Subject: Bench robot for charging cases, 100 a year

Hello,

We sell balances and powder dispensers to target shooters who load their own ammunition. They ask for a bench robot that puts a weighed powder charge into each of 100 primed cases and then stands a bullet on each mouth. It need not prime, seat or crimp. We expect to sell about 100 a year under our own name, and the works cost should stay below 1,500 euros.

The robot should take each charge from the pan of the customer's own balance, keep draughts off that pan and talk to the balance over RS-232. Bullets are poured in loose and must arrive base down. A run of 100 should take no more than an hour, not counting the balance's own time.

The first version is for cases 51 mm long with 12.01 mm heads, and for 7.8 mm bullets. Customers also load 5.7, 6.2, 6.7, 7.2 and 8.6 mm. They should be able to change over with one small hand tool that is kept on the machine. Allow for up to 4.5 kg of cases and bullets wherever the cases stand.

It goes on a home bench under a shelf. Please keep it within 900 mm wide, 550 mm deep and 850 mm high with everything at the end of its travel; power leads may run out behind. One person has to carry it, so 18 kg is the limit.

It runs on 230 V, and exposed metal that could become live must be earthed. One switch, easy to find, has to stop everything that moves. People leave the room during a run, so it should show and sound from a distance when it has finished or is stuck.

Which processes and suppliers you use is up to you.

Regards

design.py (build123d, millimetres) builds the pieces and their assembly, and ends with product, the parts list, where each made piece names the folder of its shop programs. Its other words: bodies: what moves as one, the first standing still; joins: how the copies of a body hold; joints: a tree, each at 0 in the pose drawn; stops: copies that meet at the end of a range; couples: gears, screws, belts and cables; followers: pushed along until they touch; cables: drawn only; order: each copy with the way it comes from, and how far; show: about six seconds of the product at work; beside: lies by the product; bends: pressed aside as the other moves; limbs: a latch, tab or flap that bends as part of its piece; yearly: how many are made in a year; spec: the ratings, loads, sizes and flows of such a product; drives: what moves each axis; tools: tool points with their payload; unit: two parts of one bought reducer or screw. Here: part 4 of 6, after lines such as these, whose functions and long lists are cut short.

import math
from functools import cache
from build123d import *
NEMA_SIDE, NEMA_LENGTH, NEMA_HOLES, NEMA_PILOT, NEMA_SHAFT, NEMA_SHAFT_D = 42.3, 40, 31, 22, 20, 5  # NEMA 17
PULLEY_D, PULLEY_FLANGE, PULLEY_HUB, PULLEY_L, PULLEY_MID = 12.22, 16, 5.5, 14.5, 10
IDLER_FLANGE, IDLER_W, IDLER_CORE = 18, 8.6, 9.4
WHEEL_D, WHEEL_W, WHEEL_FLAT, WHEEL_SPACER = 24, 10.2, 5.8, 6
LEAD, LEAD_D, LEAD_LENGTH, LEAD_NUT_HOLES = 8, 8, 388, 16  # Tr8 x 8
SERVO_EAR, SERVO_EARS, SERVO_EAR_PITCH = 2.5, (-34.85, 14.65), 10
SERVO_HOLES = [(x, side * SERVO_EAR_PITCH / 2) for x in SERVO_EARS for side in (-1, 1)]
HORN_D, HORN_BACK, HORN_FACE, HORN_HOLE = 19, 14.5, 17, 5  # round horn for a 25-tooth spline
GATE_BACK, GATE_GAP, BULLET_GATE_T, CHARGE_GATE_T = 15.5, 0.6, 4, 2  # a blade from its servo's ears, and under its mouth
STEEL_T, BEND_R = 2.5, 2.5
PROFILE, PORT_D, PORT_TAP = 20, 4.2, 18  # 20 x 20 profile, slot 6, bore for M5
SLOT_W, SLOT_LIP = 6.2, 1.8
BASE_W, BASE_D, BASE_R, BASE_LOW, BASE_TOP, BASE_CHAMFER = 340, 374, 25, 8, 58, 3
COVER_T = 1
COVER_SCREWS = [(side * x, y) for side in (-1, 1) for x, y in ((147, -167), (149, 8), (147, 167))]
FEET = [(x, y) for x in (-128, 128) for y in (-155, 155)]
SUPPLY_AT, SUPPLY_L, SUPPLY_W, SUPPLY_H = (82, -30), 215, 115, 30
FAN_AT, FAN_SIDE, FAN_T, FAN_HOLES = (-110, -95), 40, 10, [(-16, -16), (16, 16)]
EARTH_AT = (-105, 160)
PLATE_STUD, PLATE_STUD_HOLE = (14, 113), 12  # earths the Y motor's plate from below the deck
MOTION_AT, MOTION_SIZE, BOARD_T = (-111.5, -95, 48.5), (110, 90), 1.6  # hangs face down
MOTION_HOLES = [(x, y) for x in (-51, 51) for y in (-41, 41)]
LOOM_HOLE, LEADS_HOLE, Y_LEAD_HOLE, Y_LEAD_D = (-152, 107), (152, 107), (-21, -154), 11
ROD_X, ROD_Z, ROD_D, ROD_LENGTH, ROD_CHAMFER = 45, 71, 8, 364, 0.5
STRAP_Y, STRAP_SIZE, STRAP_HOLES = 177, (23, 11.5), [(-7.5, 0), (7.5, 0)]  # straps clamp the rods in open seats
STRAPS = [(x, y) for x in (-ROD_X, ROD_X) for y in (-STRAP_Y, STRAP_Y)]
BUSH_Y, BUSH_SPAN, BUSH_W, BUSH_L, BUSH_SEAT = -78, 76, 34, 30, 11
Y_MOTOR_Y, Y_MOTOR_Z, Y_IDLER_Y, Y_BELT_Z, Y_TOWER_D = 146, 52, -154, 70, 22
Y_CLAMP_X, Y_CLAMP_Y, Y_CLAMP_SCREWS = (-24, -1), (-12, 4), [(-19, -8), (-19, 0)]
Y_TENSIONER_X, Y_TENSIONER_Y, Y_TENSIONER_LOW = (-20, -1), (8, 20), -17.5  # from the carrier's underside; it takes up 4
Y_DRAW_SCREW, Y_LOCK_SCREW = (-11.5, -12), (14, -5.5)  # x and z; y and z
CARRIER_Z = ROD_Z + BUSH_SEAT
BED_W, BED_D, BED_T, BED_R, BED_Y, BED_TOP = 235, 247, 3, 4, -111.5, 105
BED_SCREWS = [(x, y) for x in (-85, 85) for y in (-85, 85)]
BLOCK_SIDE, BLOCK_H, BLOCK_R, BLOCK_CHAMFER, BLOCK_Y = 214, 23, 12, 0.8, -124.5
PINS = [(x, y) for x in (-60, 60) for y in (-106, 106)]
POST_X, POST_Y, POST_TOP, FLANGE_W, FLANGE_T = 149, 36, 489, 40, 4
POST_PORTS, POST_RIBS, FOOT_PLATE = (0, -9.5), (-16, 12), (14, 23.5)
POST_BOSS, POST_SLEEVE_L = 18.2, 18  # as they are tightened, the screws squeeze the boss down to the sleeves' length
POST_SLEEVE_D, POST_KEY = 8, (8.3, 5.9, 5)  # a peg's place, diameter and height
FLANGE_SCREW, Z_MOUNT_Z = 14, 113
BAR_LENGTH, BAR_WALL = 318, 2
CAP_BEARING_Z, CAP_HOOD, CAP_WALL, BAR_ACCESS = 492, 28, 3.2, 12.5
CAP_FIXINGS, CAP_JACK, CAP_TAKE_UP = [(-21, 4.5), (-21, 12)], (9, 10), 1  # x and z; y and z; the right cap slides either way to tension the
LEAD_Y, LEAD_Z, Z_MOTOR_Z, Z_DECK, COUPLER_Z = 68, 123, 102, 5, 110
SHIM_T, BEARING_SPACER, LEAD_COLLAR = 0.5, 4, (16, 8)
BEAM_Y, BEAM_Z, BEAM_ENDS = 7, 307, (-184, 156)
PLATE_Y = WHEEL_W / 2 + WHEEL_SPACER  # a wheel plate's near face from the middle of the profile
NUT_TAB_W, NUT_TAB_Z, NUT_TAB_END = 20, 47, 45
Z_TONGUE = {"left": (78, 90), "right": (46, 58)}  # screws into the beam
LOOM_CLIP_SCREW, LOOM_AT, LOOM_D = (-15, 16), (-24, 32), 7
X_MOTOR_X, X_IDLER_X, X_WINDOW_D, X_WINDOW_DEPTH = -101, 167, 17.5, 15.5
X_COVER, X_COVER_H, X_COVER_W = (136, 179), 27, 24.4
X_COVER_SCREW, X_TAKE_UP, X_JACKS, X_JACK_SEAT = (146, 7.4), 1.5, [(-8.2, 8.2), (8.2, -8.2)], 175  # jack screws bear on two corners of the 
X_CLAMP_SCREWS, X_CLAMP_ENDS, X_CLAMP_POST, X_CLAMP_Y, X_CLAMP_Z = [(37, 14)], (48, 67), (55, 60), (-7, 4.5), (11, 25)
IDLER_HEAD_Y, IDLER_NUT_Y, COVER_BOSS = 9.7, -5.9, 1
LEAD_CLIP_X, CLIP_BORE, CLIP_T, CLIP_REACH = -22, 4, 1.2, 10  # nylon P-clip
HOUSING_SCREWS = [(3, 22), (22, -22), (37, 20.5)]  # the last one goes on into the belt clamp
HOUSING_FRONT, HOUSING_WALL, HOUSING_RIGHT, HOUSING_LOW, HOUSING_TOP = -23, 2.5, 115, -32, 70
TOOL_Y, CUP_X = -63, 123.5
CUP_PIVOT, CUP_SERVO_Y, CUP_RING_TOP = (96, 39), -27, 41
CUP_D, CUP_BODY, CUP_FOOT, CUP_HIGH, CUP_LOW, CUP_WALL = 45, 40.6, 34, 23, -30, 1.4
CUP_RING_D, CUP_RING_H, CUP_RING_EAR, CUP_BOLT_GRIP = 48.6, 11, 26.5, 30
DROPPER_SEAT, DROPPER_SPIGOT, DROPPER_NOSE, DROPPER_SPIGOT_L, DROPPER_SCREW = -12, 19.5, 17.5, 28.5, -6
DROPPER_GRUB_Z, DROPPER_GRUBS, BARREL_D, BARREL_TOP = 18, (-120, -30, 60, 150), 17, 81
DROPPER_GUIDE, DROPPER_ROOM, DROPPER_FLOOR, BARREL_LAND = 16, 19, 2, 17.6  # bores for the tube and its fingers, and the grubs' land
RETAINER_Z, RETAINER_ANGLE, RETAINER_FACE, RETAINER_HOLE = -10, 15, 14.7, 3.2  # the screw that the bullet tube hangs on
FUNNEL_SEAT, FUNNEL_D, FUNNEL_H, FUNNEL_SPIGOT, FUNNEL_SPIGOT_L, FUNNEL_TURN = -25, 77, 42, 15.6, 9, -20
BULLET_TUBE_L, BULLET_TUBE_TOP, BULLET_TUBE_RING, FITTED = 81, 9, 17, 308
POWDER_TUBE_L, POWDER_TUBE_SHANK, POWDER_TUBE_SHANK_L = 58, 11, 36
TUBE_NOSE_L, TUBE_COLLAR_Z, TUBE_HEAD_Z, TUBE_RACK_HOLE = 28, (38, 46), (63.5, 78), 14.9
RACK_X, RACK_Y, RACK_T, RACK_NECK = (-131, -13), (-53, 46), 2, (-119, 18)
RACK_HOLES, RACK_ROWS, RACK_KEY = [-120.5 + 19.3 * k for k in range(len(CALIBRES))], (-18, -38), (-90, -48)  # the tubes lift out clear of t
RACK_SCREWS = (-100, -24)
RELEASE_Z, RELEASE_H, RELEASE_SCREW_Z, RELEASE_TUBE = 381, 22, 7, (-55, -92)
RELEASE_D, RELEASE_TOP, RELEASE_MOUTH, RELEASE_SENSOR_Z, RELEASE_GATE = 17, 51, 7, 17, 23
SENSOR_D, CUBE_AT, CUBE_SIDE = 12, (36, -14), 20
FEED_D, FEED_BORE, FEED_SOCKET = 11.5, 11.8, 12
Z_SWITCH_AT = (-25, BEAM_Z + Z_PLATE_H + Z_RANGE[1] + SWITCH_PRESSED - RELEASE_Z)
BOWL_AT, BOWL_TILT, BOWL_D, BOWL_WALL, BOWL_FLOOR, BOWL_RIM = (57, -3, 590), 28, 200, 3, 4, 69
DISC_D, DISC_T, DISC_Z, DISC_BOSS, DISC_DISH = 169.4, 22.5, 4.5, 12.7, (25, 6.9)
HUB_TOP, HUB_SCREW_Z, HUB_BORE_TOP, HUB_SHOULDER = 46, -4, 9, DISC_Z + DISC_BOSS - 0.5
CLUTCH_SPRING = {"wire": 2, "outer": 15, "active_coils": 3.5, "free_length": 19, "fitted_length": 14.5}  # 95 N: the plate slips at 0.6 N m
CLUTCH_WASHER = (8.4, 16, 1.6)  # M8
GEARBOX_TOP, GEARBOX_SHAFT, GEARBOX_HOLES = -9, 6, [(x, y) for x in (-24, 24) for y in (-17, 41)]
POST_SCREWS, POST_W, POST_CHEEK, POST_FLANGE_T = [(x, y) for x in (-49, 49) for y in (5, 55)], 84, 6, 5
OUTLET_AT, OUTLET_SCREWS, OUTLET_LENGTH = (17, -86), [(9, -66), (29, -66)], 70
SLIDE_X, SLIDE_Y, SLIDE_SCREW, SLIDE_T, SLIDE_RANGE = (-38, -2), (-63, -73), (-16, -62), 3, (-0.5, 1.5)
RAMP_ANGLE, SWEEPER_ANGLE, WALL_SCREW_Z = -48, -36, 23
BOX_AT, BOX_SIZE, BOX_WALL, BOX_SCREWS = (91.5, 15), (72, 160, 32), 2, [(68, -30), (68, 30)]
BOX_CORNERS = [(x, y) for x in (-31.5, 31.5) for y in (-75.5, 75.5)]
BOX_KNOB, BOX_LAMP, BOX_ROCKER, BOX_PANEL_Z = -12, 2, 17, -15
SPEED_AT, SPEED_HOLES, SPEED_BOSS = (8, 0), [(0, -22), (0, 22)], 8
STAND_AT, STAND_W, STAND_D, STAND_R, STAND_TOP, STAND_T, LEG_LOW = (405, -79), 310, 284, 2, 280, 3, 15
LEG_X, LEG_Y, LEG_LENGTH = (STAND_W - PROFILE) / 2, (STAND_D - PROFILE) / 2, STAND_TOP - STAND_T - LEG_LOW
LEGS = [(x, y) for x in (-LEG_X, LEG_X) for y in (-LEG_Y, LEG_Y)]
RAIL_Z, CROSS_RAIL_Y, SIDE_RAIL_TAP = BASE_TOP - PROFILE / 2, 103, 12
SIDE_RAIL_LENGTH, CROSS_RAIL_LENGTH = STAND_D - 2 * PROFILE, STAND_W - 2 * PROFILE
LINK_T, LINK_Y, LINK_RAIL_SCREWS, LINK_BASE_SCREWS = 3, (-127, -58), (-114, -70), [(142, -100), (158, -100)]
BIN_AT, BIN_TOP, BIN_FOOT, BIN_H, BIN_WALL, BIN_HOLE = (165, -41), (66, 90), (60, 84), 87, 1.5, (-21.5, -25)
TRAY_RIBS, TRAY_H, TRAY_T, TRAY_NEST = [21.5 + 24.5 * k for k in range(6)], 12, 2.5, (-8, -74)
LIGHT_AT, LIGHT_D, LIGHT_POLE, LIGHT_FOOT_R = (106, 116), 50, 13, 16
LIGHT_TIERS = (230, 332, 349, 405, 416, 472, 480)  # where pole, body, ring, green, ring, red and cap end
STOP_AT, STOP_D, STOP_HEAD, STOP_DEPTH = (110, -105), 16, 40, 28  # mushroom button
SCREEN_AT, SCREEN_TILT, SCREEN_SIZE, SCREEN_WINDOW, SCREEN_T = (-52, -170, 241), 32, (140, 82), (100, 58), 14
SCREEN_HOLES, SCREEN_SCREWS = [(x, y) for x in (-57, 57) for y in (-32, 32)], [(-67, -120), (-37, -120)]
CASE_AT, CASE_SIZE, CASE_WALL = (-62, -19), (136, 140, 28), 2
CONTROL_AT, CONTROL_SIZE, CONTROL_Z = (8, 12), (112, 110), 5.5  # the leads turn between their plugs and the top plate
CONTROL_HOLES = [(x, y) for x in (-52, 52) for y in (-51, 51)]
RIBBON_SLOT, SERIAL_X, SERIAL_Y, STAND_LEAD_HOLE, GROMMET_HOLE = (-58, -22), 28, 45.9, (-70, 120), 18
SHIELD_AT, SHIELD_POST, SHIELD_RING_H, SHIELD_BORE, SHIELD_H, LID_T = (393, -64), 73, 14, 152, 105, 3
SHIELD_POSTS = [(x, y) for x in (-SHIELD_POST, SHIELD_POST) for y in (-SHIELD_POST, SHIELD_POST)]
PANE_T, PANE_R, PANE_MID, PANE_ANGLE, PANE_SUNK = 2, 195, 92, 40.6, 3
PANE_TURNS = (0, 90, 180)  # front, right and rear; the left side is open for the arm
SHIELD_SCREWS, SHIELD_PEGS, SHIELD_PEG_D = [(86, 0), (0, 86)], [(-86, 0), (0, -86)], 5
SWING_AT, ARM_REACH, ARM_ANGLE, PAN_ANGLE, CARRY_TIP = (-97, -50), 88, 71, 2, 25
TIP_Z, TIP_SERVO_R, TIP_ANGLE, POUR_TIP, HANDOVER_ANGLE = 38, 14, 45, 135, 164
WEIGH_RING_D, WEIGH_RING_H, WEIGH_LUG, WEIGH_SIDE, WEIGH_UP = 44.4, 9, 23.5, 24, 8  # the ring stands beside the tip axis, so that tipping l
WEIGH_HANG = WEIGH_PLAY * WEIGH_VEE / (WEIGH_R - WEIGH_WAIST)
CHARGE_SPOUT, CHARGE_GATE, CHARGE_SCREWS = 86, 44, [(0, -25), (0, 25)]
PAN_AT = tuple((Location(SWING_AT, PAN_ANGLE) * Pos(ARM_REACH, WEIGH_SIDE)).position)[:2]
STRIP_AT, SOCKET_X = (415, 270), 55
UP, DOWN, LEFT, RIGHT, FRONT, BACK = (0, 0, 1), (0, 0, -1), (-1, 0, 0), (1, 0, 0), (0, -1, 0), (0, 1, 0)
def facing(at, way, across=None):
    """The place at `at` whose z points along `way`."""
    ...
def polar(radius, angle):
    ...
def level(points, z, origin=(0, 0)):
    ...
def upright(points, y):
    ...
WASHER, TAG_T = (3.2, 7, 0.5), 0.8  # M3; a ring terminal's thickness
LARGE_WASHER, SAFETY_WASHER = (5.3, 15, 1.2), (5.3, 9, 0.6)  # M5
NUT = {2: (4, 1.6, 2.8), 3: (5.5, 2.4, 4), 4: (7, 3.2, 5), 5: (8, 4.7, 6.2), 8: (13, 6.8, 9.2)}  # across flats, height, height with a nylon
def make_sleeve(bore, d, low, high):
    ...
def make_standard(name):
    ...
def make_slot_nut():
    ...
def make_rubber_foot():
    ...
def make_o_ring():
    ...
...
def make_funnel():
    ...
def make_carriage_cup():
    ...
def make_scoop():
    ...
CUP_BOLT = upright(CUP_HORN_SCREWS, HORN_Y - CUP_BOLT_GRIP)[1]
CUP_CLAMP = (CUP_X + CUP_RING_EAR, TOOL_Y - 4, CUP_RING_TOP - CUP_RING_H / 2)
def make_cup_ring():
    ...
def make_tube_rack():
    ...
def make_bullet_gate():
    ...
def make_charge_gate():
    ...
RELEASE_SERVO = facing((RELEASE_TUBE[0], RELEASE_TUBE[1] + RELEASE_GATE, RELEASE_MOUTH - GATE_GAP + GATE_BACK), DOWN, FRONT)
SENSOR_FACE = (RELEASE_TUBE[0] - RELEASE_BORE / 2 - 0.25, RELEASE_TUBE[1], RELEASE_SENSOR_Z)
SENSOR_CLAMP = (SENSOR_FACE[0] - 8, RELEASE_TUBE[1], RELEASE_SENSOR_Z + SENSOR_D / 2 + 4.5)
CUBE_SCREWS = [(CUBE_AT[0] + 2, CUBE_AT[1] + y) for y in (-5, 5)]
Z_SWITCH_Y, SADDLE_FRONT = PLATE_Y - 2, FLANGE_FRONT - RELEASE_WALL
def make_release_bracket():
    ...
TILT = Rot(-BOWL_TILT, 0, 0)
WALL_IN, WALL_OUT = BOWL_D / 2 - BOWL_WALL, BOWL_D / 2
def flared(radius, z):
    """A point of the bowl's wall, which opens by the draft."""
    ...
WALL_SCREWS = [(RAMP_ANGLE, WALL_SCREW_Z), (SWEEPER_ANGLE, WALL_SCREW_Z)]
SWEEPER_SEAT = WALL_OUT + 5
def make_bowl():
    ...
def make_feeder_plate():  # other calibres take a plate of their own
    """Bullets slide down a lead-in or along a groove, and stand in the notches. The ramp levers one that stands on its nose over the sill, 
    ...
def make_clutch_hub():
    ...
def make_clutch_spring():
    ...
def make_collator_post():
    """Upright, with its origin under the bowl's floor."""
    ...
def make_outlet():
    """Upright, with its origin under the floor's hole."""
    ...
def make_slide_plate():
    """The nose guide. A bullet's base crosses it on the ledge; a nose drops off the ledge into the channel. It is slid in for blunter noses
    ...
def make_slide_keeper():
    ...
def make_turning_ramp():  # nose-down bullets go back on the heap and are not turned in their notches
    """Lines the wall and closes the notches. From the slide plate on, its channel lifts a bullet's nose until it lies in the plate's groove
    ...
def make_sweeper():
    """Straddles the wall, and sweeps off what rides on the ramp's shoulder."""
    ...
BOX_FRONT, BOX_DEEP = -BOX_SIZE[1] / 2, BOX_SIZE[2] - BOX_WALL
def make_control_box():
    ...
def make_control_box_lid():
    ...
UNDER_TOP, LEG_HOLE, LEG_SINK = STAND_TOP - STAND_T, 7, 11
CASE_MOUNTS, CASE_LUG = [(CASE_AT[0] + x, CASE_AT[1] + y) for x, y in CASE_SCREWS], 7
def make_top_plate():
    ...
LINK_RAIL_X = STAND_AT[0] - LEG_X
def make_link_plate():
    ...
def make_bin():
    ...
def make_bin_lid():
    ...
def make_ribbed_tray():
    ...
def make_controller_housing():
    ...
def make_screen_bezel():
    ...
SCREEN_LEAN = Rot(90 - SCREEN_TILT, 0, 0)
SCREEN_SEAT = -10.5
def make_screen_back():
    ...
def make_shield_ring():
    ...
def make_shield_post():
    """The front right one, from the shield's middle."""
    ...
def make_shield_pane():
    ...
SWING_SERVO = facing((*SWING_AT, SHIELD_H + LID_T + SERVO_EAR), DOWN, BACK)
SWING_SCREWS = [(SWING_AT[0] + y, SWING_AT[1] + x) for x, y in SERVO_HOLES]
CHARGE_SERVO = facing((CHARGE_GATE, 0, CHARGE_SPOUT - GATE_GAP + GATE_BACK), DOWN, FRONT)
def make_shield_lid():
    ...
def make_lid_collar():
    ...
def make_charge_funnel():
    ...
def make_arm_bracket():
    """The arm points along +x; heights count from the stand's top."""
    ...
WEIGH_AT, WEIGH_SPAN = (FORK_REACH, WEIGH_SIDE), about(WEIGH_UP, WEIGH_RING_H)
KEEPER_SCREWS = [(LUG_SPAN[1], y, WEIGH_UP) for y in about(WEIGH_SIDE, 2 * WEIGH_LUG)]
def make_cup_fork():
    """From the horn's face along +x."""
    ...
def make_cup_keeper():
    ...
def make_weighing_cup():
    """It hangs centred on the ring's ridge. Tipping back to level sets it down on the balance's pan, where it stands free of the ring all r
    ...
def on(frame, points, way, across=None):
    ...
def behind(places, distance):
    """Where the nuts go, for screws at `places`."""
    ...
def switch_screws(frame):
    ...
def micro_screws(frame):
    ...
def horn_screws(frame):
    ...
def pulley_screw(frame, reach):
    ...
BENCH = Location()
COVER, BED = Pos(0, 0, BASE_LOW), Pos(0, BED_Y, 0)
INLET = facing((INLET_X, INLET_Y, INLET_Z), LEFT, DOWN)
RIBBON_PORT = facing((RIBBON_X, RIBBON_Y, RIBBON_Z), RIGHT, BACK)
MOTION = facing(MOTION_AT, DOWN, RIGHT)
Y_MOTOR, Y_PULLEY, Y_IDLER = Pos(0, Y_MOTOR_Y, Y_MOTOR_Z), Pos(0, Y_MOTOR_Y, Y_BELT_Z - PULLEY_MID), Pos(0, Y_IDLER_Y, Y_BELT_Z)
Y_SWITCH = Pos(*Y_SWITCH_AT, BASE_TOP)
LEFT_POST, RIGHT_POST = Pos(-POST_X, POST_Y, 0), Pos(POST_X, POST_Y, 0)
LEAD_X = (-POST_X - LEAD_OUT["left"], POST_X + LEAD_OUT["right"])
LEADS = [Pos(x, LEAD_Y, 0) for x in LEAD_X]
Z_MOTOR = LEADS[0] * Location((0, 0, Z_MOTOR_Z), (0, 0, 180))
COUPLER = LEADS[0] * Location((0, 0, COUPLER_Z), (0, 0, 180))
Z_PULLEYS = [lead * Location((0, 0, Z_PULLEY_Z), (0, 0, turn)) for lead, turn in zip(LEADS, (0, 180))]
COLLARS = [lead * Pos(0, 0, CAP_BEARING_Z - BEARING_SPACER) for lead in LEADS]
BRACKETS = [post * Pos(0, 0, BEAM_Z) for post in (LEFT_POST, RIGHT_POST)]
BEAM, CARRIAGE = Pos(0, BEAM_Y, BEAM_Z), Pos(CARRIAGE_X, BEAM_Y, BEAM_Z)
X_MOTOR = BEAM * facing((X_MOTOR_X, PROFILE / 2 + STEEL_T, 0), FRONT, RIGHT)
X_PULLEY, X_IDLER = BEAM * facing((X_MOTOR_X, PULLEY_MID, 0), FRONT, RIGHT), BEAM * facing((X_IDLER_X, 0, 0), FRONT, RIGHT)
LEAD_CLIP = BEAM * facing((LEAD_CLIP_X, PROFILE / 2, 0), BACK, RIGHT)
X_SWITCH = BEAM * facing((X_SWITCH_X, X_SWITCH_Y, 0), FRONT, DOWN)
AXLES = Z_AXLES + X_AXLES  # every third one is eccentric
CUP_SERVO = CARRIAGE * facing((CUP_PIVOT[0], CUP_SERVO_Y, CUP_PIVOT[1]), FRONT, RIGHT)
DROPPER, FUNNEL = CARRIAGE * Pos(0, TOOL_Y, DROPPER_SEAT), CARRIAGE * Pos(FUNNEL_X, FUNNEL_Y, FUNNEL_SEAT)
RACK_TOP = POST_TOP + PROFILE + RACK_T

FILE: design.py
BULLET_TUBES = [Pos(x, RACK_ROWS[0], RACK_TOP - TUBE_COLLAR_Z[0]) for x in RACK_HOLES]
POWDER_TUBES = [facing((x, RACK_ROWS[1], RACK_TOP + POWDER_TUBE_L - POWDER_TUBE_SHANK_L), DOWN, RIGHT) for x in RACK_HOLES]
BULLET_TUBE = DROPPER * Pos(0, 0, BULLET_TUBE_TOP - BULLET_TUBE_L)
POWDER_TUBE = FUNNEL * Pos(0, 0, FUNNEL_THROAT - POWDER_TUBE_L)
RETAINER = DROPPER * facing((*polar(RETAINER_FACE, RETAINER_ANGLE), RETAINER_Z), RETAINER_WAY)
RELEASE = RIGHT_POST * Pos(0, 0, RELEASE_Z)
BULLET_SERVO, SENSOR = RELEASE * RELEASE_SERVO, RELEASE * facing(SENSOR_FACE, LEFT, FRONT)
Z_SWITCH = RELEASE * facing((Z_SWITCH_AT[0], Z_SWITCH_Y, Z_SWITCH_AT[1]), BACK, RIGHT)
BOWL = Pos(*BOWL_AT) * TILT
OUTLET = Pos((BOWL * Pos(*OUTLET_AT)).position)
FEED = RELEASE * Pos(*RELEASE_TUBE, RELEASE_TOP - FEED_SOCKET)
BOX = BOWL * Pos(*BOX_AT)
KNOB, LAMP, ROCKER = on(BOX, [(x, BOX_FRONT, BOX_PANEL_Z) for x in (BOX_KNOB, BOX_LAMP, BOX_ROCKER)], FRONT, RIGHT)
SPEED = BOX * facing((*SPEED_AT, -BOX_WALL - SPEED_BOSS), DOWN, RIGHT)
STAND = Pos(*STAND_AT)
CASE = STAND * Pos(*CASE_AT, UNDER_TOP - CASE_SIZE[2])
CONTROL = CASE * Pos(*CONTROL_AT, CONTROL_Z)
SCREEN, LIGHT = STAND * Pos(*SCREEN_AT) * SCREEN_LEAN, STAND * Pos(*LIGHT_AT, STAND_TOP)
STOP = STAND * Pos(*STOP_AT, STAND_TOP)
SHIELD = Pos(*SHIELD_AT, STAND_TOP)
PAN, LID_TOP = SHIELD * Pos(*PAN_AT), SHIELD_H + LID_T
GATE_SERVO, ARM_SERVO = PAN * CHARGE_SERVO, SHIELD * SWING_SERVO
CHARGE_HORN = GATE_SERVO * Rot(0, 0, 90)
ARM = SHIELD * Location((*SWING_AT, 0), (0, 0, ARM_ANGLE))
ARM_HORN = ARM * facing((0, 0, LID_TOP + SERVO_EAR), DOWN, RIGHT)
TIP_SERVO = ARM * facing((TIP_SERVO_R, 0, TIP_Z), RIGHT, DOWN)
FORK = ARM * Location((TIP_SERVO_R + HORN_FACE, 0, TIP_Z), (TIP_ANGLE, 0, 0))
TIP_HORN = FORK * facing((-HORN_FACE, 0, 0), RIGHT, UP)
STRIP = Pos(*STRIP_AT)

FOOT_Z = BASE_TOP - POST_BOSS - STEEL_T
EARTH_TAG = COVER * Location((*EARTH_AT, COVER_T + NUT[4][1]), (0, 0, 200))
PLATE_TAG = facing((*PLATE_STUD, BASE_TOP - NUT[4][1]), DOWN, LEFT)
# Each upright is bonded by a terminal under its rear screw, which is fitted dry and clamps only metal
BOND_TAGS = on(BENCH, [(x, POST_Y, FOOT_Z) for x in (-POST_X, POST_X)], DOWN, BACK)
POST_SLEEVES = [Pos(x, POST_Y + y, BASE_TOP - POST_BOSS) for x in (-POST_X, POST_X) for y in POST_PORTS]
POST_WASHERS = on(BENCH, [(x, POST_Y + y, FOOT_Z - TAG_T * (y == 0)) for x in (-POST_X, POST_X) for y in POST_PORTS], DOWN)
BAR_WASHERS = on(BENCH, [(x, POST_Y, POST_TOP + BAR_WALL) for x in (-POST_X, POST_X)], UP)
CAP_WASHERS = on(Pos(0, POST_Y + CAP_WALL, POST_TOP), BAR_CAP_HOLES, BACK)
CAP_JACK_AT = RIGHT_POST * facing((FLANGE_W / 2, CAP_JACK[0], POST_TOP + CAP_JACK[1]), RIGHT)
IDLER_WASHERS = [Pos(0, Y_IDLER_Y, z) for z in (Y_TOWER_TOP, BASE_TOP - LARGE_WASHER[2])]
Y_CLAMP = Pos(0, BUSH_Y, CARRIER_Z)
Y_LOCK = Y_CLAMP * facing((Y_CLAMP_X[0], *Y_LOCK_SCREW), LEFT)
LEAD_BOLTS = [place for lead in LEADS for place in on(lead, level(NUT_SCREWS, BEAM_Z + NUT_TAB_Z), UP, RIGHT)]
LOOM_BOLTS = on(BRACKETS[0], upright([LOOM_CLIP_SCREW], PLATE_Y + STEEL_T + 3), BACK, UP)
HOUSING_BOLTS = on(CARRIAGE, upright(HOUSING_SCREWS, HOUSING_FRONT), FRONT, RIGHT)
CUP_BOLTS = on(CARRIAGE, [CUP_BOLT], FRONT, (1, 0, -1))
GUIDE_SCREWS = [BOWL * facing((*polar(flared(WALL_OUT, z)[0] + 0.03, angle), z), (*polar(1, angle), 0)) for angle, z in WALL_SCREWS[:-1]]
FAN_SCREWS = on(COVER, level(FAN_HOLES, 0, FAN_AT), DOWN)
BED_BOLTS = on(BED, level(BED_SCREWS, BED_TOP), UP)
AXLE_SCREWS = [axle * Pos(0, 0, WHEEL_W / 2) for axle in AXLES]
AXLE_NUTS = behind(AXLE_SCREWS, WHEEL_W + WHEEL_SPACER + STEEL_T)
TONGUE_X = [side * (u - POST_X) for side, name in ((1, "left"), (-1, "right")) for u in Z_TONGUE[name]]
LIGHT_BOLTS = on(LIGHT, level(LIGHT_SCREWS, 3), UP)
SWING_BOLTS = on(SHIELD, level(SWING_SCREWS, LID_TOP + SERVO_EAR), UP)
POST_BOLTS, BOX_BOLTS = (on(BOWL, level(points, BOWL_FLOOR), UP) for points in (POST_SCREWS, BOX_SCREWS))
SLOT_NUTS = on(BEAM, [(x, PROFILE / 2 - SLOT_LIP, 0) for x in TONGUE_X + [LEAD_CLIP_X]], BACK, RIGHT)
SLOT_NUTS += on(BENCH, [(LINK_RAIL_X, y, BASE_TOP - SLOT_LIP) for y in LINK_RAIL_SCREWS], UP, BACK)
CLUTCH_Z = DISC_Z + DISC_BOSS + CLUTCH_WASHER[2]
CLUTCH_TOP = CLUTCH_Z + CLUTCH_SPRING["fitted_length"]

# Name: standard part, the body that carries it, and its places. Set screws, and screws in tapped metal that have no safety washer, go in with threadlocker.
FASTENERS = {
    "Cover screw": ("TAPPING 4.2x38", "frame", on(COVER, level(COVER_SCREWS, 0), DOWN)),
    "Supply screw": ("ISO7380 M4x5", "frame", on(COVER, level(SUPPLY_SCREWS, 0), DOWN)),
    "Fan screw": ("ISO7380 M3x16", "frame", FAN_SCREWS),
    "Fan nut": ("ISO10511 M3", "frame", behind(FAN_SCREWS, COVER_T + FAN_T)),
    "Earth screw": ("ISO7380 M4x12", "frame", on(COVER, [(*EARTH_AT, 0)], DOWN) + on(BENCH, [(*PLATE_STUD, BASE_TOP + STEEL_T)], UP)),
    "Earth stud nut": ("ISO4032 M4", "frame", on(COVER, [(*EARTH_AT, COVER_T)], UP) + on(BENCH, [(*PLATE_STUD, BASE_TOP)], DOWN)),
    "Earth nut": ("ISO10511 M4", "frame", on(COVER, [(*EARTH_AT, COVER_T + 4)], UP) + on(BENCH, [(*PLATE_STUD, BASE_TOP - 4)], DOWN)),
    "Motion board screw": ("TAPPING 2.9x9.5", "frame", on(MOTION, level(MOTION_HOLES, BOARD_T), UP)),
    "Y motor screw": ("ISO4762 M3x12", "frame", on(BENCH, level(NEMA_SCREWS, BASE_TOP + STEEL_T, (0, Y_MOTOR_Y)), UP)),
    "Y pulley screw": ("ISO4026 M3x6", "y rotor", [pulley_screw(Y_PULLEY, 8)]),
    "Y idler screw": ("ISO7380 M5x25", "frame", [Y_IDLER * Pos(0, 0, IDLER_CORE / 2)]),
    "Y idler nut": ("ISO10511 M5", "frame", on(BENCH, [(0, Y_IDLER_Y, BASE_TOP - LARGE_WASHER[2])], DOWN, BACK)),
    "Y switch screw": ("TAPPING 2.2x13", "frame", switch_screws(Y_SWITCH)),
    "Rod screw": ("TAPPING 2.9x9.5", "frame", [place for at in STRAPS for place in on(BENCH, level(STRAP_HOLES, STRAP_Z + STEEL_T, at), UP)]),
    "Bush screw": ("ISO7380 M4x8", "bed", on(BED, level(BUSH_SCREWS, CARRIER_Z + STEEL_T), UP)),
    "Y clamp screw": ("TAPPING 2.9x9.5", "bed", on(BENCH, level(Y_CLAMP_SCREWS, CARRIER_Z + STEEL_T, (0, BUSH_Y)), UP)),
    "Y clamp insert": ("INSERT M3x4", "bed", on(Y_CLAMP, upright([Y_DRAW_SCREW], Y_CLAMP_Y[1]), BACK)),
    "Y draw screw": ("ISO4762 M3x20", "bed", on(Y_CLAMP, upright([Y_DRAW_SCREW], Y_TENSIONER_Y[1]), BACK)),
    "Y lock washer": ("ISO7089 M3", "bed", [Y_LOCK]),
    "Y lock screw": ("TAPPING 2.9x13", "bed", [Y_LOCK * Pos(0, 0, WASHER[2])]),
    "Bed screw": ("ISO10642 M4x30", "bed", BED_BOLTS),
    "Bed nut": ("ISO10511 M4", "bed", behind(BED_BOLTS, BED_TOP - CARRIER_Z)),
    "Pin screw": ("ISO7380 M3x8", "bed", on(BENCH, level(PINS, BED_TOP - BED_T, (0, BLOCK_Y)), DOWN)),
    "Upright screw": ("ISO4762 M5x35", "frame", [washer * Pos(0, 0, SAFETY_WASHER[2]) for washer in POST_WASHERS]),
    "Z motor screw": ("ISO4762 M3x8", "frame", on(Z_MOTOR, level(NEMA_SCREWS, Z_DECK), UP)),
    "Z mount screw": ("TAPPING 3.5x13", "frame", on(LEFT_POST, [(x, FLANGE_FRONT, Z_MOUNT_Z) for x in (-FLANGE_SCREW, FLANGE_SCREW)], FRONT)),
    "Coupler shaft screw": ("ISO4026 M4x8", "left screw", on(COUPLER, [(10, 0, 6)], RIGHT)),
    "Coupler top screw": ("ISO4026 M4x6", "left screw", on(COUPLER, [(10, 0, 19)], RIGHT)),
    "Left pulley screw": ("ISO4026 M3x4", "left screw", [pulley_screw(Z_PULLEYS[0], 8)]),
    "Right pulley screw": ("ISO4026 M3x4", "right screw", [pulley_screw(Z_PULLEYS[1], 8)]),
    "Left collar screw": ("ISO4026 M4x4", "left screw", on(COLLARS[0], [(0, LEAD_COLLAR[0] / 2, -LEAD_COLLAR[1] / 2)], BACK)),
    "Right collar screw": ("ISO4026 M4x4", "right screw", on(COLLARS[1], [(0, LEAD_COLLAR[0] / 2, -LEAD_COLLAR[1] / 2)], BACK)),
    "Cap screw": ("ISO4762 M5x16", "frame", [washer * Pos(0, 0, SAFETY_WASHER[2]) for washer in BAR_WASHERS]),
    "Cap washer": ("ISO7089 M3", "frame", CAP_WASHERS),
    "Cap fixing screw": ("TAPPING 2.9x9.5", "frame", [washer * Pos(0, 0, WASHER[2]) for washer in CAP_WASHERS]),
    "Cap insert": ("INSERT M3x4", "frame", [CAP_JACK_AT]),
    "Z jack screw": ("ISO4026 M3x10", "frame", [CAP_JACK_AT]),
    "Z axle": ("ISO7380 M5x25", "beam", AXLE_SCREWS[:6]),
    "Z axle nut": ("ISO10511 M5", "beam", AXLE_NUTS[:6]),
    "Lead nut screw": ("ISO4762 M3x6", "beam", LEAD_BOLTS),
    "Loom clip screw": ("ISO4762 M3x10", "beam", LOOM_BOLTS),
    "Loom clip nut": ("ISO10511 M3", "beam", behind(LOOM_BOLTS, STEEL_T + 3)),
    "X motor screw": ("ISO10642 M3x6", "beam", on(X_MOTOR, level(NEMA_SCREWS, STEEL_T), UP)),
    "X pulley screw": ("ISO4026 M3x6", "x rotor", [pulley_screw(X_PULLEY, 8)]),
    "Tongue screw": ("ISO7380 M4x8", "beam", on(BEAM, [(x, PROFILE / 2 + STEEL_T, 0) for x in TONGUE_X], BACK)),
    "Idler cover insert": ("INSERT M3x4", "beam", on(BEAM, [(*X_COVER_SCREW, -X_COVER_H / 2 - COVER_BOSS)], DOWN) + on(BEAM, [(X_JACK_SEAT, *at) for at in X_JACKS], RIGHT)),
    "Idler cover screw": ("ISO4026 M3x5", "beam", on(BEAM, [(*X_COVER_SCREW, -PROFILE / 2 - 5)], DOWN)),
    "X jack screw": ("ISO4026 M3x20", "beam", on(BEAM, [(BEAM_ENDS[1] + 20, *at) for at in X_JACKS], RIGHT)),
    "X idler screw": ("ISO7380 M5x20", "beam", on(BEAM, [(X_IDLER_X, IDLER_HEAD_Y, 0)], BACK)),
    "X idler nut": ("ISO4032 M5", "beam", on(BEAM, [(X_IDLER_X, IDLER_NUT_Y, 0)], FRONT, UP)),
    "Cable clip screw": ("ISO7380 M4x8", "beam", [LEAD_CLIP * Pos(0, 0, 2 * CLIP_T)]),
    "Switch holder screw": ("ISO7380 M5x12", "beam", on(BEAM, [(BEAM_ENDS[0] - 3, 0, 0)], LEFT)),
    "X switch screw": ("TAPPING 2.2x13", "beam", switch_screws(X_SWITCH)),
    "X axle": ("ISO7380 M5x25", "carriage", AXLE_SCREWS[6:]),
    "X axle nut": ("ISO10511 M5", "carriage", AXLE_NUTS[6:]),
    "X clamp screw": ("TAPPING 2.2x9.5", "carriage", on(CARRIAGE, upright(X_CLAMP_SCREWS, CARRIAGE_FRONT), FRONT)),
    "Housing screw": ("ISO4762 M3x16", "carriage", HOUSING_BOLTS),
    "Housing nut": ("ISO10511 M3", "carriage", behind(HOUSING_BOLTS[:-1], -PLATE_Y - HOUSING_FRONT)),
    "Clamp insert": ("INSERT M3x4", "carriage", on(CARRIAGE, upright(HOUSING_SCREWS[-1:], -PLATE_Y), FRONT)),
    "Cup servo screw": ("TAPPING 2.9x9.5", "carriage", on(CUP_SERVO, level(SERVO_HOLES, SERVO_EAR), UP)),
    "Dropper insert": ("INSERT M3x4", "carriage", on(DROPPER, [(0, -CLAMP_FACE, DROPPER_SCREW)], FRONT) + [RETAINER]),
    "Dropper screw": ("ISO4026 M3x4", "carriage", on(DROPPER, [(0, -DROPPER_SPIGOT / 2 - 4, DROPPER_SCREW)], FRONT)),
    "Barrel screw": ("ISO4026 M3x3", "carriage", [DROPPER * facing((*polar(BARREL_LAND / 2 + 3, angle), DROPPER_GRUB_Z), (*polar(1, angle), 0)) for angle in DROPPER_GRUBS]),
    "Retaining screw": ("ISO7380 M3x8", "carriage", [RETAINER]),
    "Cup horn screw": ("TAPPING 2.2x9.5", "cup", horn_screws(CUP_SERVO)[:1]),
    "Cup horn bolt": ("ISO4762 M2x35", "cup", CUP_BOLTS),
    "Cup horn nut": ("ISO4032 M2", "cup", behind(CUP_BOLTS, CUP_BOLT_GRIP + HORN_FACE - HORN_BACK)),
    "Cup spline screw": ("ISO7380 M3x6", "cup", [CUP_SERVO * Pos(0, 0, HORN_FACE)]),
    "Cup clamp screw": ("TAPPING 2.2x9.5", "cup", on(CARRIAGE, [CUP_CLAMP], FRONT)),

    "Rack screw": ("TAPPING 3.5x9.5", "frame", on(BENCH, [(x, POST_Y, RACK_TOP) for x in RACK_SCREWS], UP)),
    "Release screw": ("ISO4762 M4x10", "frame", on(RELEASE, [(x, SADDLE_FRONT, RELEASE_SCREW_Z) for x in (-FLANGE_SCREW, FLANGE_SCREW)], FRONT)),
    "Sensor insert": ("INSERT M3x4", "frame", on(RELEASE, [SENSOR_CLAMP], UP)),
    "Sensor screw": ("ISO4026 M3x5", "frame", [RELEASE * Pos(*SENSOR_CLAMP) * Pos(0, 0, 0.5)]),
    "Bullet servo screw": ("TAPPING 2.2x9.5", "frame", micro_screws(BULLET_SERVO)),
    "Bullet gate screw": ("ISO4762 M2x10", "bullet gate", [BULLET_SERVO * Pos(0, 0, GATE_BACK + BULLET_GATE_T)]),
    "Cube screw": ("ISO4762 M3x8", "frame", on(RELEASE, level(CUBE_SCREWS, 0), UP)),
    "Z switch screw": ("TAPPING 2.2x13", "frame", switch_screws(Z_SWITCH)),
    "Gearbox screw": ("ISO10642 M4x20", "frame", on(BOWL, level(GEARBOX_HOLES, BOWL_FLOOR), UP)),
    "Hub screw": ("ISO4026 M3x6", "feeder", on(BOWL, [(GEARBOX_SHAFT / 2 + 5.5, 0, HUB_SCREW_Z)], RIGHT)),
    "Bowl screw": ("ISO10642 M4x16", "frame", POST_BOLTS),
    "Bowl nut": ("ISO10511 M4", "frame", behind(POST_BOLTS, BOWL_FLOOR + POST_FLANGE_T)),
    "Post screw": ("TAPPING 4.2x13", "frame", on(BENCH, [(x, POST_Y + PROFILE / 2 + 5.2, POST_TOP + z) for x, _, z in BAR_POST_HOLES], BACK)),
    "Outlet insert": ("INSERT M3x4", "frame", on(BOWL, level(OUTLET_SCREWS, 0), UP)),
    "Outlet screw": ("ISO10642 M3x8", "frame", on(BOWL, level(OUTLET_SCREWS, BOWL_FLOOR), UP)),
    "Slide insert": ("INSERT M3x4", "frame", on(BOWL, [(*SLIDE_SCREW, 0)], DOWN)),
    "Slide screw": ("ISO7380 M3x10", "frame", on(BOWL, [(*SLIDE_SCREW, -2 * SLIDE_T)], DOWN)),
    "Clutch nut": ("ISO10511 M8", "feeder", [BOWL * Pos(0, 0, CLUTCH_TOP + CLUTCH_WASHER[2])]),
    "Guide screw": ("TAPPING 2.9x9.5", "frame", GUIDE_SCREWS),
    "Sweeper screw": ("TAPPING 2.9x13", "frame", on(BOWL, [(*polar(SWEEPER_SEAT, SWEEPER_ANGLE), WALL_SCREW_Z)], (*polar(1, SWEEPER_ANGLE), 0))),
    "Box screw": ("ISO10642 M3x10", "frame", BOX_BOLTS),
    "Box nut": ("ISO10511 M3", "frame", behind(BOX_BOLTS, BOWL_FLOOR + BOX_WALL)),
    "Speed board screw": ("TAPPING 2.9x9.5", "frame", on(SPEED, level(SPEED_HOLES, BOARD_T), UP)),
    "Box lid screw": ("TAPPING 2.2x6.5", "frame", on(BOX, level(BOX_CORNERS, -BOX_SIZE[2]), DOWN)),
    "Cross rail screw": ("ISO7380 M5x35", "frame", [STAND * facing((side * STAND_W / 2, y, RAIL_Z), (side, 0, 0)) for side in (-1, 1) for y in (-CROSS_RAIL_Y, CROSS_RAIL_Y)]),
    "Leg screw": ("ISO7380 M5x30", "frame", [STAND * facing((x, side * STAND_D / 2, RAIL_Z), (0, side, 0)) for side in (-1, 1) for x in (-LEG_X, LEG_X)]),
    "Top plate screw": ("ISO10642 M5x16", "frame", on(STAND, level(LEGS, STAND_TOP + 0.1), UP)),
    "Controller board screw": ("TAPPING 2.9x6.5", "frame", on(CONTROL, level(CONTROL_HOLES, BOARD_T), UP)),
    "Controller screw": ("ISO7380 M3x10", "frame", on(STAND, level(CASE_MOUNTS, UNDER_TOP - CASE_LUG), DOWN)),
    "Screen insert": ("INSERT M3x4", "frame", on(STAND, level(SCREEN_SCREWS, UNDER_TOP), UP)),
    "Hanger screw": ("ISO10642 M3x8", "frame", on(STAND, level(SCREEN_SCREWS, STAND_TOP), UP)),
    "Screen screw": ("TAPPING 2.2x9.5", "frame", on(SCREEN, level(SCREEN_HOLES, SCREEN_SEAT), DOWN)),
    "Light screw": ("ISO7380 M3x10", "frame", LIGHT_BOLTS),
    "Light nut": ("ISO10511 M3", "frame", behind(LIGHT_BOLTS, 3 + STAND_T)),
    "Link base screw": ("TAPPING 3.5x13", "frame", on(BENCH, level(LINK_BASE_SCREWS, BASE_TOP + LINK_T), UP)),
    "Link rail screw": ("ISO7380 M4x8", "frame", on(BENCH, [(LINK_RAIL_X, y, BASE_TOP + LINK_T) for y in LINK_RAIL_SCREWS], UP)),
    "Shield insert": ("INSERT M3x4", "frame", on(SHIELD, level(SHIELD_SCREWS, 0), DOWN)),
    "Shield screw": ("ISO7380 M3x8", "frame", on(SHIELD, level(SHIELD_SCREWS, -STAND_T), DOWN)),
    "Shield foot screw": ("TAPPING 2.9x13", "frame", on(SHIELD, level(SHIELD_POSTS, SHIELD_RING_H - 5), DOWN)),
    "Shield lid screw": ("TAPPING 2.9x9.5", "frame", on(SHIELD, level(SHIELD_POSTS, LID_TOP), UP)),
    "Charge funnel screw": ("TAPPING 2.9x9.5", "frame", on(PAN, level(CHARGE_SCREWS, LID_TOP), UP)),
    "Gate servo screw": ("TAPPING 2.2x9.5", "frame", micro_screws(GATE_SERVO)),
    "Charge gate screw": ("ISO4762 M2x8", "charge gate", [GATE_SERVO * Pos(0, 0, GATE_BACK + CHARGE_GATE_T)]),
    "Swing servo screw": ("ISO7380 M3x10", "frame", SWING_BOLTS),
    "Swing servo nut": ("ISO10511 M3", "frame", behind(SWING_BOLTS, SERVO_EAR + LID_T)),
    "Arm horn screw": ("TAPPING 2.2x9.5", "arm", horn_screws(ARM_HORN)),
    "Arm spline screw": ("ISO7380 M3x6", "arm", [ARM_HORN * Pos(0, 0, HORN_FACE)]),
    "Tip servo screw": ("TAPPING 2.9x9.5", "arm", on(TIP_SERVO, level(SERVO_HOLES, SERVO_EAR), UP)),
    "Fork horn screw": ("TAPPING 2.2x9.5", "fork", horn_screws(TIP_HORN)),
    "Fork spline screw": ("ISO7380 M3x6", "fork", [TIP_HORN * Pos(0, 0, HORN_FACE)]),
    "Keeper screw": ("TAPPING 2.2x9.5", "fork", on(FORK, KEEPER_SCREWS, RIGHT)),
}


def fitted(name):
    standard, _, places = FASTENERS[name]
    return [place * make_standard(standard) for place in places]


MOTORS, SWITCHES = [Y_MOTOR, Z_MOTOR, X_MOTOR], [Y_SWITCH, Z_SWITCH, X_SWITCH]
GROMMETS = [STAND * Pos(*at, STAND_TOP) for at in (LIGHT_AT, STAND_LEAD_HOLE)] + [Pos(*at, BASE_TOP) for at in (LOOM_HOLE, LEADS_HOLE)]
SPACERS = [axle * Pos(0, 0, -PLATE_Y) for axle in AXLES]
TIERS = [(LIGHT * Pos(0, 0, low), high - low) for low, high in zip(LIGHT_TIERS[1:], LIGHT_TIERS[2:])]

if __name__ == "__main__":
    assembly = Compound(children=[
        BENCH * make_base_shell(),  # Base shell-1
        COVER * make_bottom_cover(),  # Bottom cover-1
        *[COVER * Pos(*at) * make_rubber_foot() for at in FEET],  # Rubber foot
        COVER * Location((*SUPPLY_AT, COVER_T), (0, 0, 90)) * make_supply(),  # Power supply-1
        COVER * Pos(*FAN_AT, COVER_T) * make_fan(),  # Fan-1
        *[place * make_ring_terminal(4) for place in (EARTH_TAG, PLATE_TAG)],  # Earth terminal
        *[place * make_ring_terminal(5) for place in BOND_TAGS],  # Bond terminal
        INLET * make_inlet(),  # Mains inlet-1
        INLET * make_inlet_rocker(),  # Mains rocker-1
        INLET * make_mains_plug(),  # Mains plug-1
        RIBBON_PORT * make_ribbon_socket(),  # Ribbon socket-1
        RIBBON_PORT * make_ribbon_plug(),  # Ribbon plug-1
        MOTION * make_motion_board(),  # Motion board-1
        *[motor * make_stepper_case() for motor in MOTORS],  # Stepper case
        *[motor * make_stepper_stack() for motor in MOTORS],  # Stepper stack
        *[motor * make_stepper_shaft() for motor in MOTORS],  # Stepper shaft
        *[switch * make_switch() for switch in SWITCHES],  # Home switch
        *[switch * make_switch_lever() for switch in SWITCHES],  # Home switch lever
        *[pulley * make_pulley(NEMA_SHAFT_D) for pulley in (Y_PULLEY, X_PULLEY)],  # Motor pulley
        *[idler * make_idler() for idler in (Y_IDLER, X_IDLER)],  # Idler
        *[idler * make_idler_race() for idler in (Y_IDLER, X_IDLER)],  # Idler race
        Y_IDLER * Rot(0, 0, 90) * make_belt(Y_MOTOR_Y - Y_IDLER_Y),  # Y belt-1
        *[place * make_sleeve(*LARGE_WASHER[:2], 0, LARGE_WASHER[2]) for place in IDLER_WASHERS],  # Idler washer
        Pos(0, Y_MOTOR_Y, BASE_TOP) * make_y_motor_plate(),  # Y motor plate-1
        *[facing((x, ROD_LENGTH / 2, ROD_Z), FRONT) * make_y_rod() for x in (-ROD_X, ROD_X)],  # Y rod
        *[Pos(*at, STRAP_Z) * make_rod_strap() for at in STRAPS],  # Rod strap
        *[BED * facing((*at, CARRIER_Z), DOWN, RIGHT) * make_bush_block() for at in BUSHES],  # Ball bush
        BED * Pos(0, 0, CARRIER_Z) * make_bed_carrier(),  # Bed carrier-1
        Y_CLAMP * make_y_belt_clamp(),  # Y belt clamp-1
        Y_CLAMP * make_y_belt_tensioner(),  # Y belt tensioner-1
        *[BED * Pos(*at, CARRIER_Z + STEEL_T) * make_bed_spacer() for at in BED_SCREWS],  # Bed spacer
        BED * Pos(0, 0, BED_TOP) * make_bed_plate(),  # Bed plate-1
        *[Pos(x, BLOCK_Y + y, BED_TOP) * make_locating_pin() for x, y in PINS],  # Locating pin
        Pos(0, BLOCK_Y, BED_TOP) * make_case_block(),  # Case block-1
        LEFT_POST * Pos(0, 0, BASE_TOP) * make_left_upright(),  # Left upright-1
        RIGHT_POST * Pos(0, 0, BASE_TOP) * make_right_upright(),  # Right upright-1
        *[Pos(x, FOOT_Y, FOOT_Z) * make_foot_plate() for x in (-POST_X, POST_X)],  # Foot plate
        *[place * make_sleeve(5.3, POST_SLEEVE_D, 0, POST_SLEEVE_L) for place in POST_SLEEVES],  # Upright sleeve
        *[place * make_sleeve(*SAFETY_WASHER[:2], 0, SAFETY_WASHER[2]) for place in POST_WASHERS + BAR_WASHERS],  # Safety washer
        Pos(0, POST_Y, POST_TOP) * make_top_bar(),  # Top bar-1
        LEFT_POST * Pos(0, 0, POST_TOP) * make_left_cap(),  # Left cap-1
        RIGHT_POST * Pos(0, 0, POST_TOP) * make_right_cap(),  # Right cap-1
        LEFT_POST * Pos(0, 0, Z_MOTOR_Z) * make_z_motor_mount(),  # Z motor mount-1
        COUPLER * make_coupler(),  # Coupler-1
        *[lead * Pos(0, 0, LEAD_Z) * make_lead_screw() for lead in LEADS],  # Lead screw
        *[lead * facing((0, 0, BEAM_Z + NUT_TAB_Z - STEEL_T), DOWN, RIGHT) * make_lead_nut() for lead in LEADS],  # Lead nut
        *[lead * Pos(0, 0, CAP_BEARING_Z) * make_sleeve(11, 16, 0, 5) for lead in LEADS],  # Bearing outer ring
        *[lead * Pos(0, 0, CAP_BEARING_Z) * make_sleeve(LEAD_D, 10.6, 0, 5) for lead in LEADS],  # Bearing inner ring
        *[collar * make_lead_collar() for collar in COLLARS],  # Shaft collar
        *[collar * make_sleeve(8.1, 10.4, 0, BEARING_SPACER) for collar in COLLARS],  # Bearing spacer
        *[pulley * make_sleeve(8.1, 10.4, -SHIM_T, 0) for pulley in Z_PULLEYS],  # Shim
        *[pulley * make_pulley(LEAD_D) for pulley in Z_PULLEYS],  # Z pulley
        Z_PULLEYS[0] * Pos(0, 0, PULLEY_MID) * make_belt(LEAD_X[1] - LEAD_X[0]),  # Z belt-1
        BRACKETS[0] * make_left_z_bracket(),  # Left Z bracket-1
        BRACKETS[1] * make_right_z_bracket(),  # Right Z bracket-1
        BRACKETS[0] * make_loom_clip(),  # Loom clip-1
        *[axle * make_wheel() for axle in AXLES],  # V-wheel
        *[axle * make_wheel_bearings() for axle in AXLES],  # V-wheel bearings
        *[place * make_wheel_spacer() for k, place in enumerate(SPACERS) if k % 3 < 2],  # Wheel spacer
        *[place * make_eccentric() for place in SPACERS[2::3]],  # Eccentric spacer
        BEAM * facing((BEAM_ENDS[0], 0, 0), RIGHT, DOWN) * make_beam(),  # Beam-1
        *[place * make_slot_nut() for place in SLOT_NUTS],  # Slot nut
        BEAM * make_switch_holder(),  # Switch holder-1
        BEAM * make_idler_cover(),  # Idler cover-1
        LEAD_CLIP * make_cable_clip(),  # Cable clip-1
        X_PULLEY * Pos(0, 0, PULLEY_MID) * make_belt(X_IDLER_X - X_MOTOR_X),  # X belt-1
        CARRIAGE * make_carriage_plate(),  # Carriage plate-1
        CARRIAGE * make_x_belt_clamp(),  # X belt clamp-1
        CARRIAGE * make_tool_housing(),  # Tool housing-1
        DROPPER * make_dropper_body(),  # Dropper body-1
        DROPPER * make_dropper_barrel(),  # Dropper barrel-1
        FUNNEL * Rot(0, 0, FUNNEL_TURN) * make_funnel(),  # Funnel-1
        CUP_SERVO * make_servo_band(),  # Red servo band-1
        *[servo * make_servo_band() for servo in (ARM_SERVO, TIP_SERVO)],  # Blue servo band
        *[servo * make_servo_case() for servo in (CUP_SERVO, ARM_SERVO, TIP_SERVO)],  # Servo case
        *[horn * make_servo_output() for horn in (CUP_SERVO, ARM_HORN, TIP_HORN)],  # Servo output
        CUP_SERVO * make_horn(),  # Bright horn-1
        *[horn * make_horn() for horn in (ARM_HORN, TIP_HORN)],  # Blue horn
        CARRIAGE * make_cup_ring(),  # Cup ring-1
        CARRIAGE * Pos(CUP_X, TOOL_Y, CUP_RING_TOP) * make_carriage_cup(),  # Carriage cup-1
        Pos(0, 0, RACK_TOP - RACK_T) * make_tube_rack(),  # Tube rack-1
        Pos(*RACK_KEY, RACK_TOP) * make_hex_key(),  # Hex key-1
        BULLET_TUBES[0] * make_bullet_tube(338),  # Bullet tube 338-1
        *[place * make_bullet_tube(308) for place in (BULLET_TUBES[1], BULLET_TUBE)],  # Bullet tube 308
        BULLET_TUBES[2] * make_bullet_tube(284),  # Bullet tube 284-1
        BULLET_TUBES[3] * make_bullet_tube(264),  # Bullet tube 264-1
        BULLET_TUBES[4] * make_bullet_tube(243),  # Bullet tube 243-1
        BULLET_TUBES[5] * make_bullet_tube(223),  # Bullet tube 223-1
        BULLET_TUBE * Pos(0, 0, BULLET_TUBE_RING) * make_o_ring(),  # O-ring-1
        FUNNEL * Pos(0, 0, FUNNEL_RING_Z) * make_o_ring(),  # Funnel ring-1
        POWDER_TUBES[0] * make_powder_tube(338),  # Powder tube 338-1
        *[place * make_powder_tube(308) for place in (POWDER_TUBES[1], POWDER_TUBE)],  # Powder tube 308
        POWDER_TUBES[2] * make_powder_tube(284),  # Powder tube 284-1
        POWDER_TUBES[3] * make_powder_tube(264),  # Powder tube 264-1
        POWDER_TUBES[4] * make_powder_tube(243),  # Powder tube 243-1
        POWDER_TUBES[5] * make_powder_tube(223),  # Powder tube 223-1
        RELEASE * make_release_bracket(),  # Release bracket-1
        *[servo * make_micro_case() for servo in (BULLET_SERVO, GATE_SERVO)],  # Micro servo case
        *[servo * make_micro_output() for servo in (BULLET_SERVO, GATE_SERVO)],  # Micro servo output
        *[place * make_micro_horn() for place in (BULLET_SERVO, CHARGE_HORN)],  # Micro horn
        BULLET_SERVO * make_bullet_gate(),  # Bullet gate-1
        SENSOR * make_bullet_sensor(),  # Bullet sensor-1
        SENSOR * make_bullet_sensor_cap(),  # Bullet sensor cap-1
        RELEASE * Pos(*CUBE_AT, -3) * make_cube_sensor(),  # Carriage sensor-1
        FEED * make_feed_tube(OUTLET.position + (0, 0, FEED_SOCKET - OUTLET_LENGTH) - FEED.position),  # Feed tube-1
        Pos(*BOWL_AT) * make_collator_post(),  # Collator post-1
        BOWL * make_bowl(),  # Bowl-1
        BOWL * make_gearbox(),  # Gearbox-1
        BOWL * make_gearmotor_can(),  # Gearmotor can-1
        BOWL * make_gearmotor_shaft(),  # Gearmotor shaft-1
        BOWL * make_clutch_hub(),  # Clutch hub-1
        BOWL * Pos(0, 0, DISC_Z) * make_feeder_plate(),  # Feeder plate-1
        *[BOWL * Pos(0, 0, z) * make_sleeve(*CLUTCH_WASHER[:2], 0, CLUTCH_WASHER[2]) for z in (DISC_Z + DISC_BOSS, CLUTCH_TOP)],  # Clutch washer
        BOWL * Pos(0, 0, CLUTCH_Z) * make_clutch_spring(),  # Clutch spring-1
        OUTLET * make_outlet(),  # Outlet-1
        BOWL * make_slide_plate(),  # Slide plate-1
        BOWL * make_slide_keeper(),  # Slide keeper-1
        BOWL * make_turning_ramp(),  # Turning ramp-1
        BOWL * Rot(0, 0, SWEEPER_ANGLE) * make_sweeper(),  # Sweeper-1
        BOX * make_control_box(),  # Control box-1
        BOX * Pos(0, 0, -BOX_DEEP) * make_control_box_lid(),  # Control box lid-1
        SPEED * make_speed_board(),  # Speed board-1
        KNOB * Pos(0, 0, -BOX_WALL) * make_potentiometer(),  # Potentiometer-1
        KNOB * make_potentiometer_nut(),  # Potentiometer nut-1
        KNOB * Pos(0, 0, 1) * make_speed_knob(),  # Speed knob-1
        LAMP * Pos(0, 0, -BOX_WALL - 1) * make_lamp(),  # Green lamp-1
        ROCKER * make_rocker_switch(),  # Collator switch-1
        *[STAND * Pos(*at, LEG_LOW) * make_leg() for at in LEGS],  # Leg
        *[STAND * Pos(*at) * make_levelling_foot() for at in LEGS],  # Levelling foot
        *[STAND * facing((x, -SIDE_RAIL_LENGTH / 2, RAIL_Z), BACK, RIGHT) * make_side_rail() for x in (-LEG_X, LEG_X)],  # Side rail
        *[STAND * facing((-CROSS_RAIL_LENGTH / 2, y, RAIL_Z), RIGHT, DOWN) * make_cross_rail() for y in (-CROSS_RAIL_Y, CROSS_RAIL_Y)],  # Cross rail
        STAND * Pos(0, 0, STAND_TOP) * make_top_plate(),  # Top plate-1
        CASE * make_controller_housing(),  # Controller housing-1
        CONTROL * make_controller_board(),  # Controller board-1
        SCREEN * make_screen_bezel(),  # Screen bezel-1
        SCREEN * make_display(),  # Display-1
        SCREEN * make_screen_back(),  # Screen back-1
        *[place * make_grommet() for place in GROMMETS],  # Grommet
        LIGHT * make_light_pole(),  # Light pole-1
        LIGHT * make_light_body(),  # Light body-1
        *[place * make_light_tier(height) for place, height in TIERS[:1]],  # Light foot ring
        *[place * make_light_tier(height) for place, height in TIERS[1:2]],  # Green light
        *[place * make_light_tier(height) for place, height in TIERS[2:3]],  # Light middle ring
        *[place * make_light_tier(height) for place, height in TIERS[3:4]],  # Red light
        *[place * make_light_tier(height) for place, height in TIERS[4:]],  # Light cap
        STOP * make_stop_button(),  # Stop button-1
        STOP * facing((0, 0, -STAND_T), DOWN) * make_stop_button_nut(),  # Stop button nut-1
        Pos(0, 0, BASE_TOP) * make_link_plate(),  # Link plate-1
        Pos(*BIN_AT, BASE_TOP + LINK_T) * make_bin(),  # Bin-1
        Pos(*BIN_AT, BASE_TOP + LINK_T + BIN_H) * make_bin_lid(),  # Bin lid-1
        STAND * Pos(0, 0, BASE_TOP) * make_ribbed_tray(),  # Ribbed tray-1

        STAND * Location((*TRAY_NEST, BASE_TOP + TRAY_T - CUP_LOW), (0, 0, -8)) * make_scoop(),  # Scoop-1
        SHIELD * make_shield_ring(),  # Shield ring-1
        *[SHIELD * Rot(0, 0, 90 * k) * make_shield_post() for k in range(4)],  # Shield post
        *[SHIELD * Location((0, 0, SHIELD_RING_H - PANE_SUNK), (0, 0, turn)) * make_shield_pane() for turn in PANE_TURNS],  # Shield pane
        SHIELD * Pos(0, 0, SHIELD_H) * make_shield_lid(),  # Shield lid-1
        PAN * Pos(0, 0, LID_TOP) * make_lid_collar(),  # Lid collar-1
        PAN * make_charge_funnel(),  # Charge funnel-1
        CHARGE_HORN * make_charge_gate(),  # Charge gate-1
        ARM * make_arm_bracket(),  # Arm bracket-1
        FORK * make_cup_fork(),  # Cup fork-1
        FORK * make_cup_keeper(),  # Cup keeper-1
        FORK * Pos(*WEIGH_AT, WEIGH_UP - WEIGH_HANG) * make_weighing_cup(),  # Weighing cup-1
        STRIP * make_socket_strip(),  # Socket strip-1
        *fitted("Cover screw"),  # Cover screw
        *fitted("Supply screw"),  # Supply screw
        *fitted("Fan screw"),  # Fan screw
        *fitted("Fan nut"),  # Fan nut
        *fitted("Earth screw"),  # Earth screw
        *fitted("Earth stud nut"),  # Earth stud nut
        *fitted("Earth nut"),  # Earth nut
        *fitted("Motion board screw"),  # Motion board screw
        *fitted("Y motor screw"),  # Y motor screw
        *fitted("Y pulley screw"),  # Y pulley screw
        *fitted("Y idler screw"),  # Y idler screw
        *fitted("Y idler nut"),  # Y idler nut
        *fitted("Y switch screw"),  # Y switch screw
        *fitted("Rod screw"),  # Rod screw
        *fitted("Bush screw"),  # Bush screw
        *fitted("Y clamp screw"),  # Y clamp screw
        *fitted("Y clamp insert"),  # Y clamp insert
        *fitted("Y draw screw"),  # Y draw screw
        *fitted("Y lock washer"),  # Y lock washer
        *fitted("Y lock screw"),  # Y lock screw
        *fitted("Bed screw"),  # Bed screw
        *fitted("Bed nut"),  # Bed nut
        *fitted("Pin screw"),  # Pin screw
        *fitted("Upright screw"),  # Upright screw
        *fitted("Z motor screw"),  # Z motor screw
        *fitted("Z mount screw"),  # Z mount screw
        *fitted("Coupler shaft screw"),  # Coupler shaft screw
        *fitted("Coupler top screw"),  # Coupler top screw
        *fitted("Left pulley screw"),  # Left pulley screw
        *fitted("Right pulley screw"),  # Right pulley screw
        *fitted("Left collar screw"),  # Left collar screw
        *fitted("Right collar screw"),  # Right collar screw
        *fitted("Cap screw"),  # Cap screw
        *fitted("Cap washer"),  # Cap washer
        *fitted("Cap fixing screw"),  # Cap fixing screw
        *fitted("Cap insert"),  # Cap insert
        *fitted("Z jack screw"),  # Z jack screw
        *fitted("Z axle"),  # Z axle
        *fitted("Z axle nut"),  # Z axle nut
        *fitted("Lead nut screw"),  # Lead nut screw
        *fitted("Loom clip screw"),  # Loom clip screw
        *fitted("Loom clip nut"),  # Loom clip nut
        *fitted("X motor screw"),  # X motor screw
        *fitted("X pulley screw"),  # X pulley screw
        *fitted("Tongue screw"),  # Tongue screw
        *fitted("Idler cover insert"),  # Idler cover insert
        *fitted("Idler cover screw"),  # Idler cover screw
        *fitted("X jack screw"),  # X jack screw
        *fitted("X idler screw"),  # X idler screw
        *fitted("X idler nut"),  # X idler nut
        *fitted("Cable clip screw"),  # Cable clip screw
        *fitted("Switch holder screw"),  # Switch holder screw
        *fitted("X switch screw"),  # X switch screw
        *fitted("X axle"),  # X axle
        *fitted("X axle nut"),  # X axle nut
        *fitted("X clamp screw"),  # X clamp screw
        *fitted("Housing screw"),  # Housing screw
        *fitted("Housing nut"),  # Housing nut
        *fitted("Clamp insert"),  # Clamp insert
        *fitted("Cup servo screw"),  # Cup servo screw
        *fitted("Dropper insert"),  # Dropper insert
        *fitted("Dropper screw"),  # Dropper screw
        *fitted("Barrel screw"),  # Barrel screw
        *fitted("Retaining screw"),  # Retaining screw
        *fitted("Cup horn screw"),  # Cup horn screw
        *fitted("Cup horn bolt"),  # Cup horn bolt
        *fitted("Cup horn nut"),  # Cup horn nut
        *fitted("Cup spline screw"),  # Cup spline screw
        *fitted("Cup clamp screw"),  # Cup clamp screw
        *fitted("Rack screw"),  # Rack screw
        *fitted("Release screw"),  # Release screw
        *fitted("Sensor insert"),  # Sensor insert
        *fitted("Sensor screw"),  # Sensor screw
        *fitted("Bullet servo screw"),  # Bullet servo screw
        *fitted("Bullet gate screw"),  # Bullet gate screw
        *fitted("Cube screw"),  # Cube screw
        *fitted("Z switch screw"),  # Z switch screw
        *fitted("Gearbox screw"),  # Gearbox screw
        *fitted("Hub screw"),  # Hub screw
        *fitted("Bowl screw"),  # Bowl screw
        *fitted("Bowl nut"),  # Bowl nut
        *fitted("Post screw"),  # Post screw
        *fitted("Outlet insert"),  # Outlet insert
        *fitted("Outlet screw"),  # Outlet screw
        *fitted("Slide insert"),  # Slide insert
        *fitted("Slide screw"),  # Slide screw
        *fitted("Clutch nut"),  # Clutch nut
        *fitted("Guide screw"),  # Guide screw
        *fitted("Sweeper screw"),  # Sweeper screw
        *fitted("Box screw"),  # Box screw
        *fitted("Box nut"),  # Box nut
        *fitted("Speed board screw"),  # Speed board screw
        *fitted("Box lid screw"),  # Box lid screw
        *fitted("Cross rail screw"),  # Cross rail screw
        *fitted("Leg screw"),  # Leg screw
        *fitted("Top plate screw"),  # Top plate screw
        *fitted("Controller board screw"),  # Controller board screw
        *fitted("Controller screw"),  # Controller screw
        *fitted("Screen insert"),  # Screen insert
        *fitted("Hanger screw"),  # Hanger screw
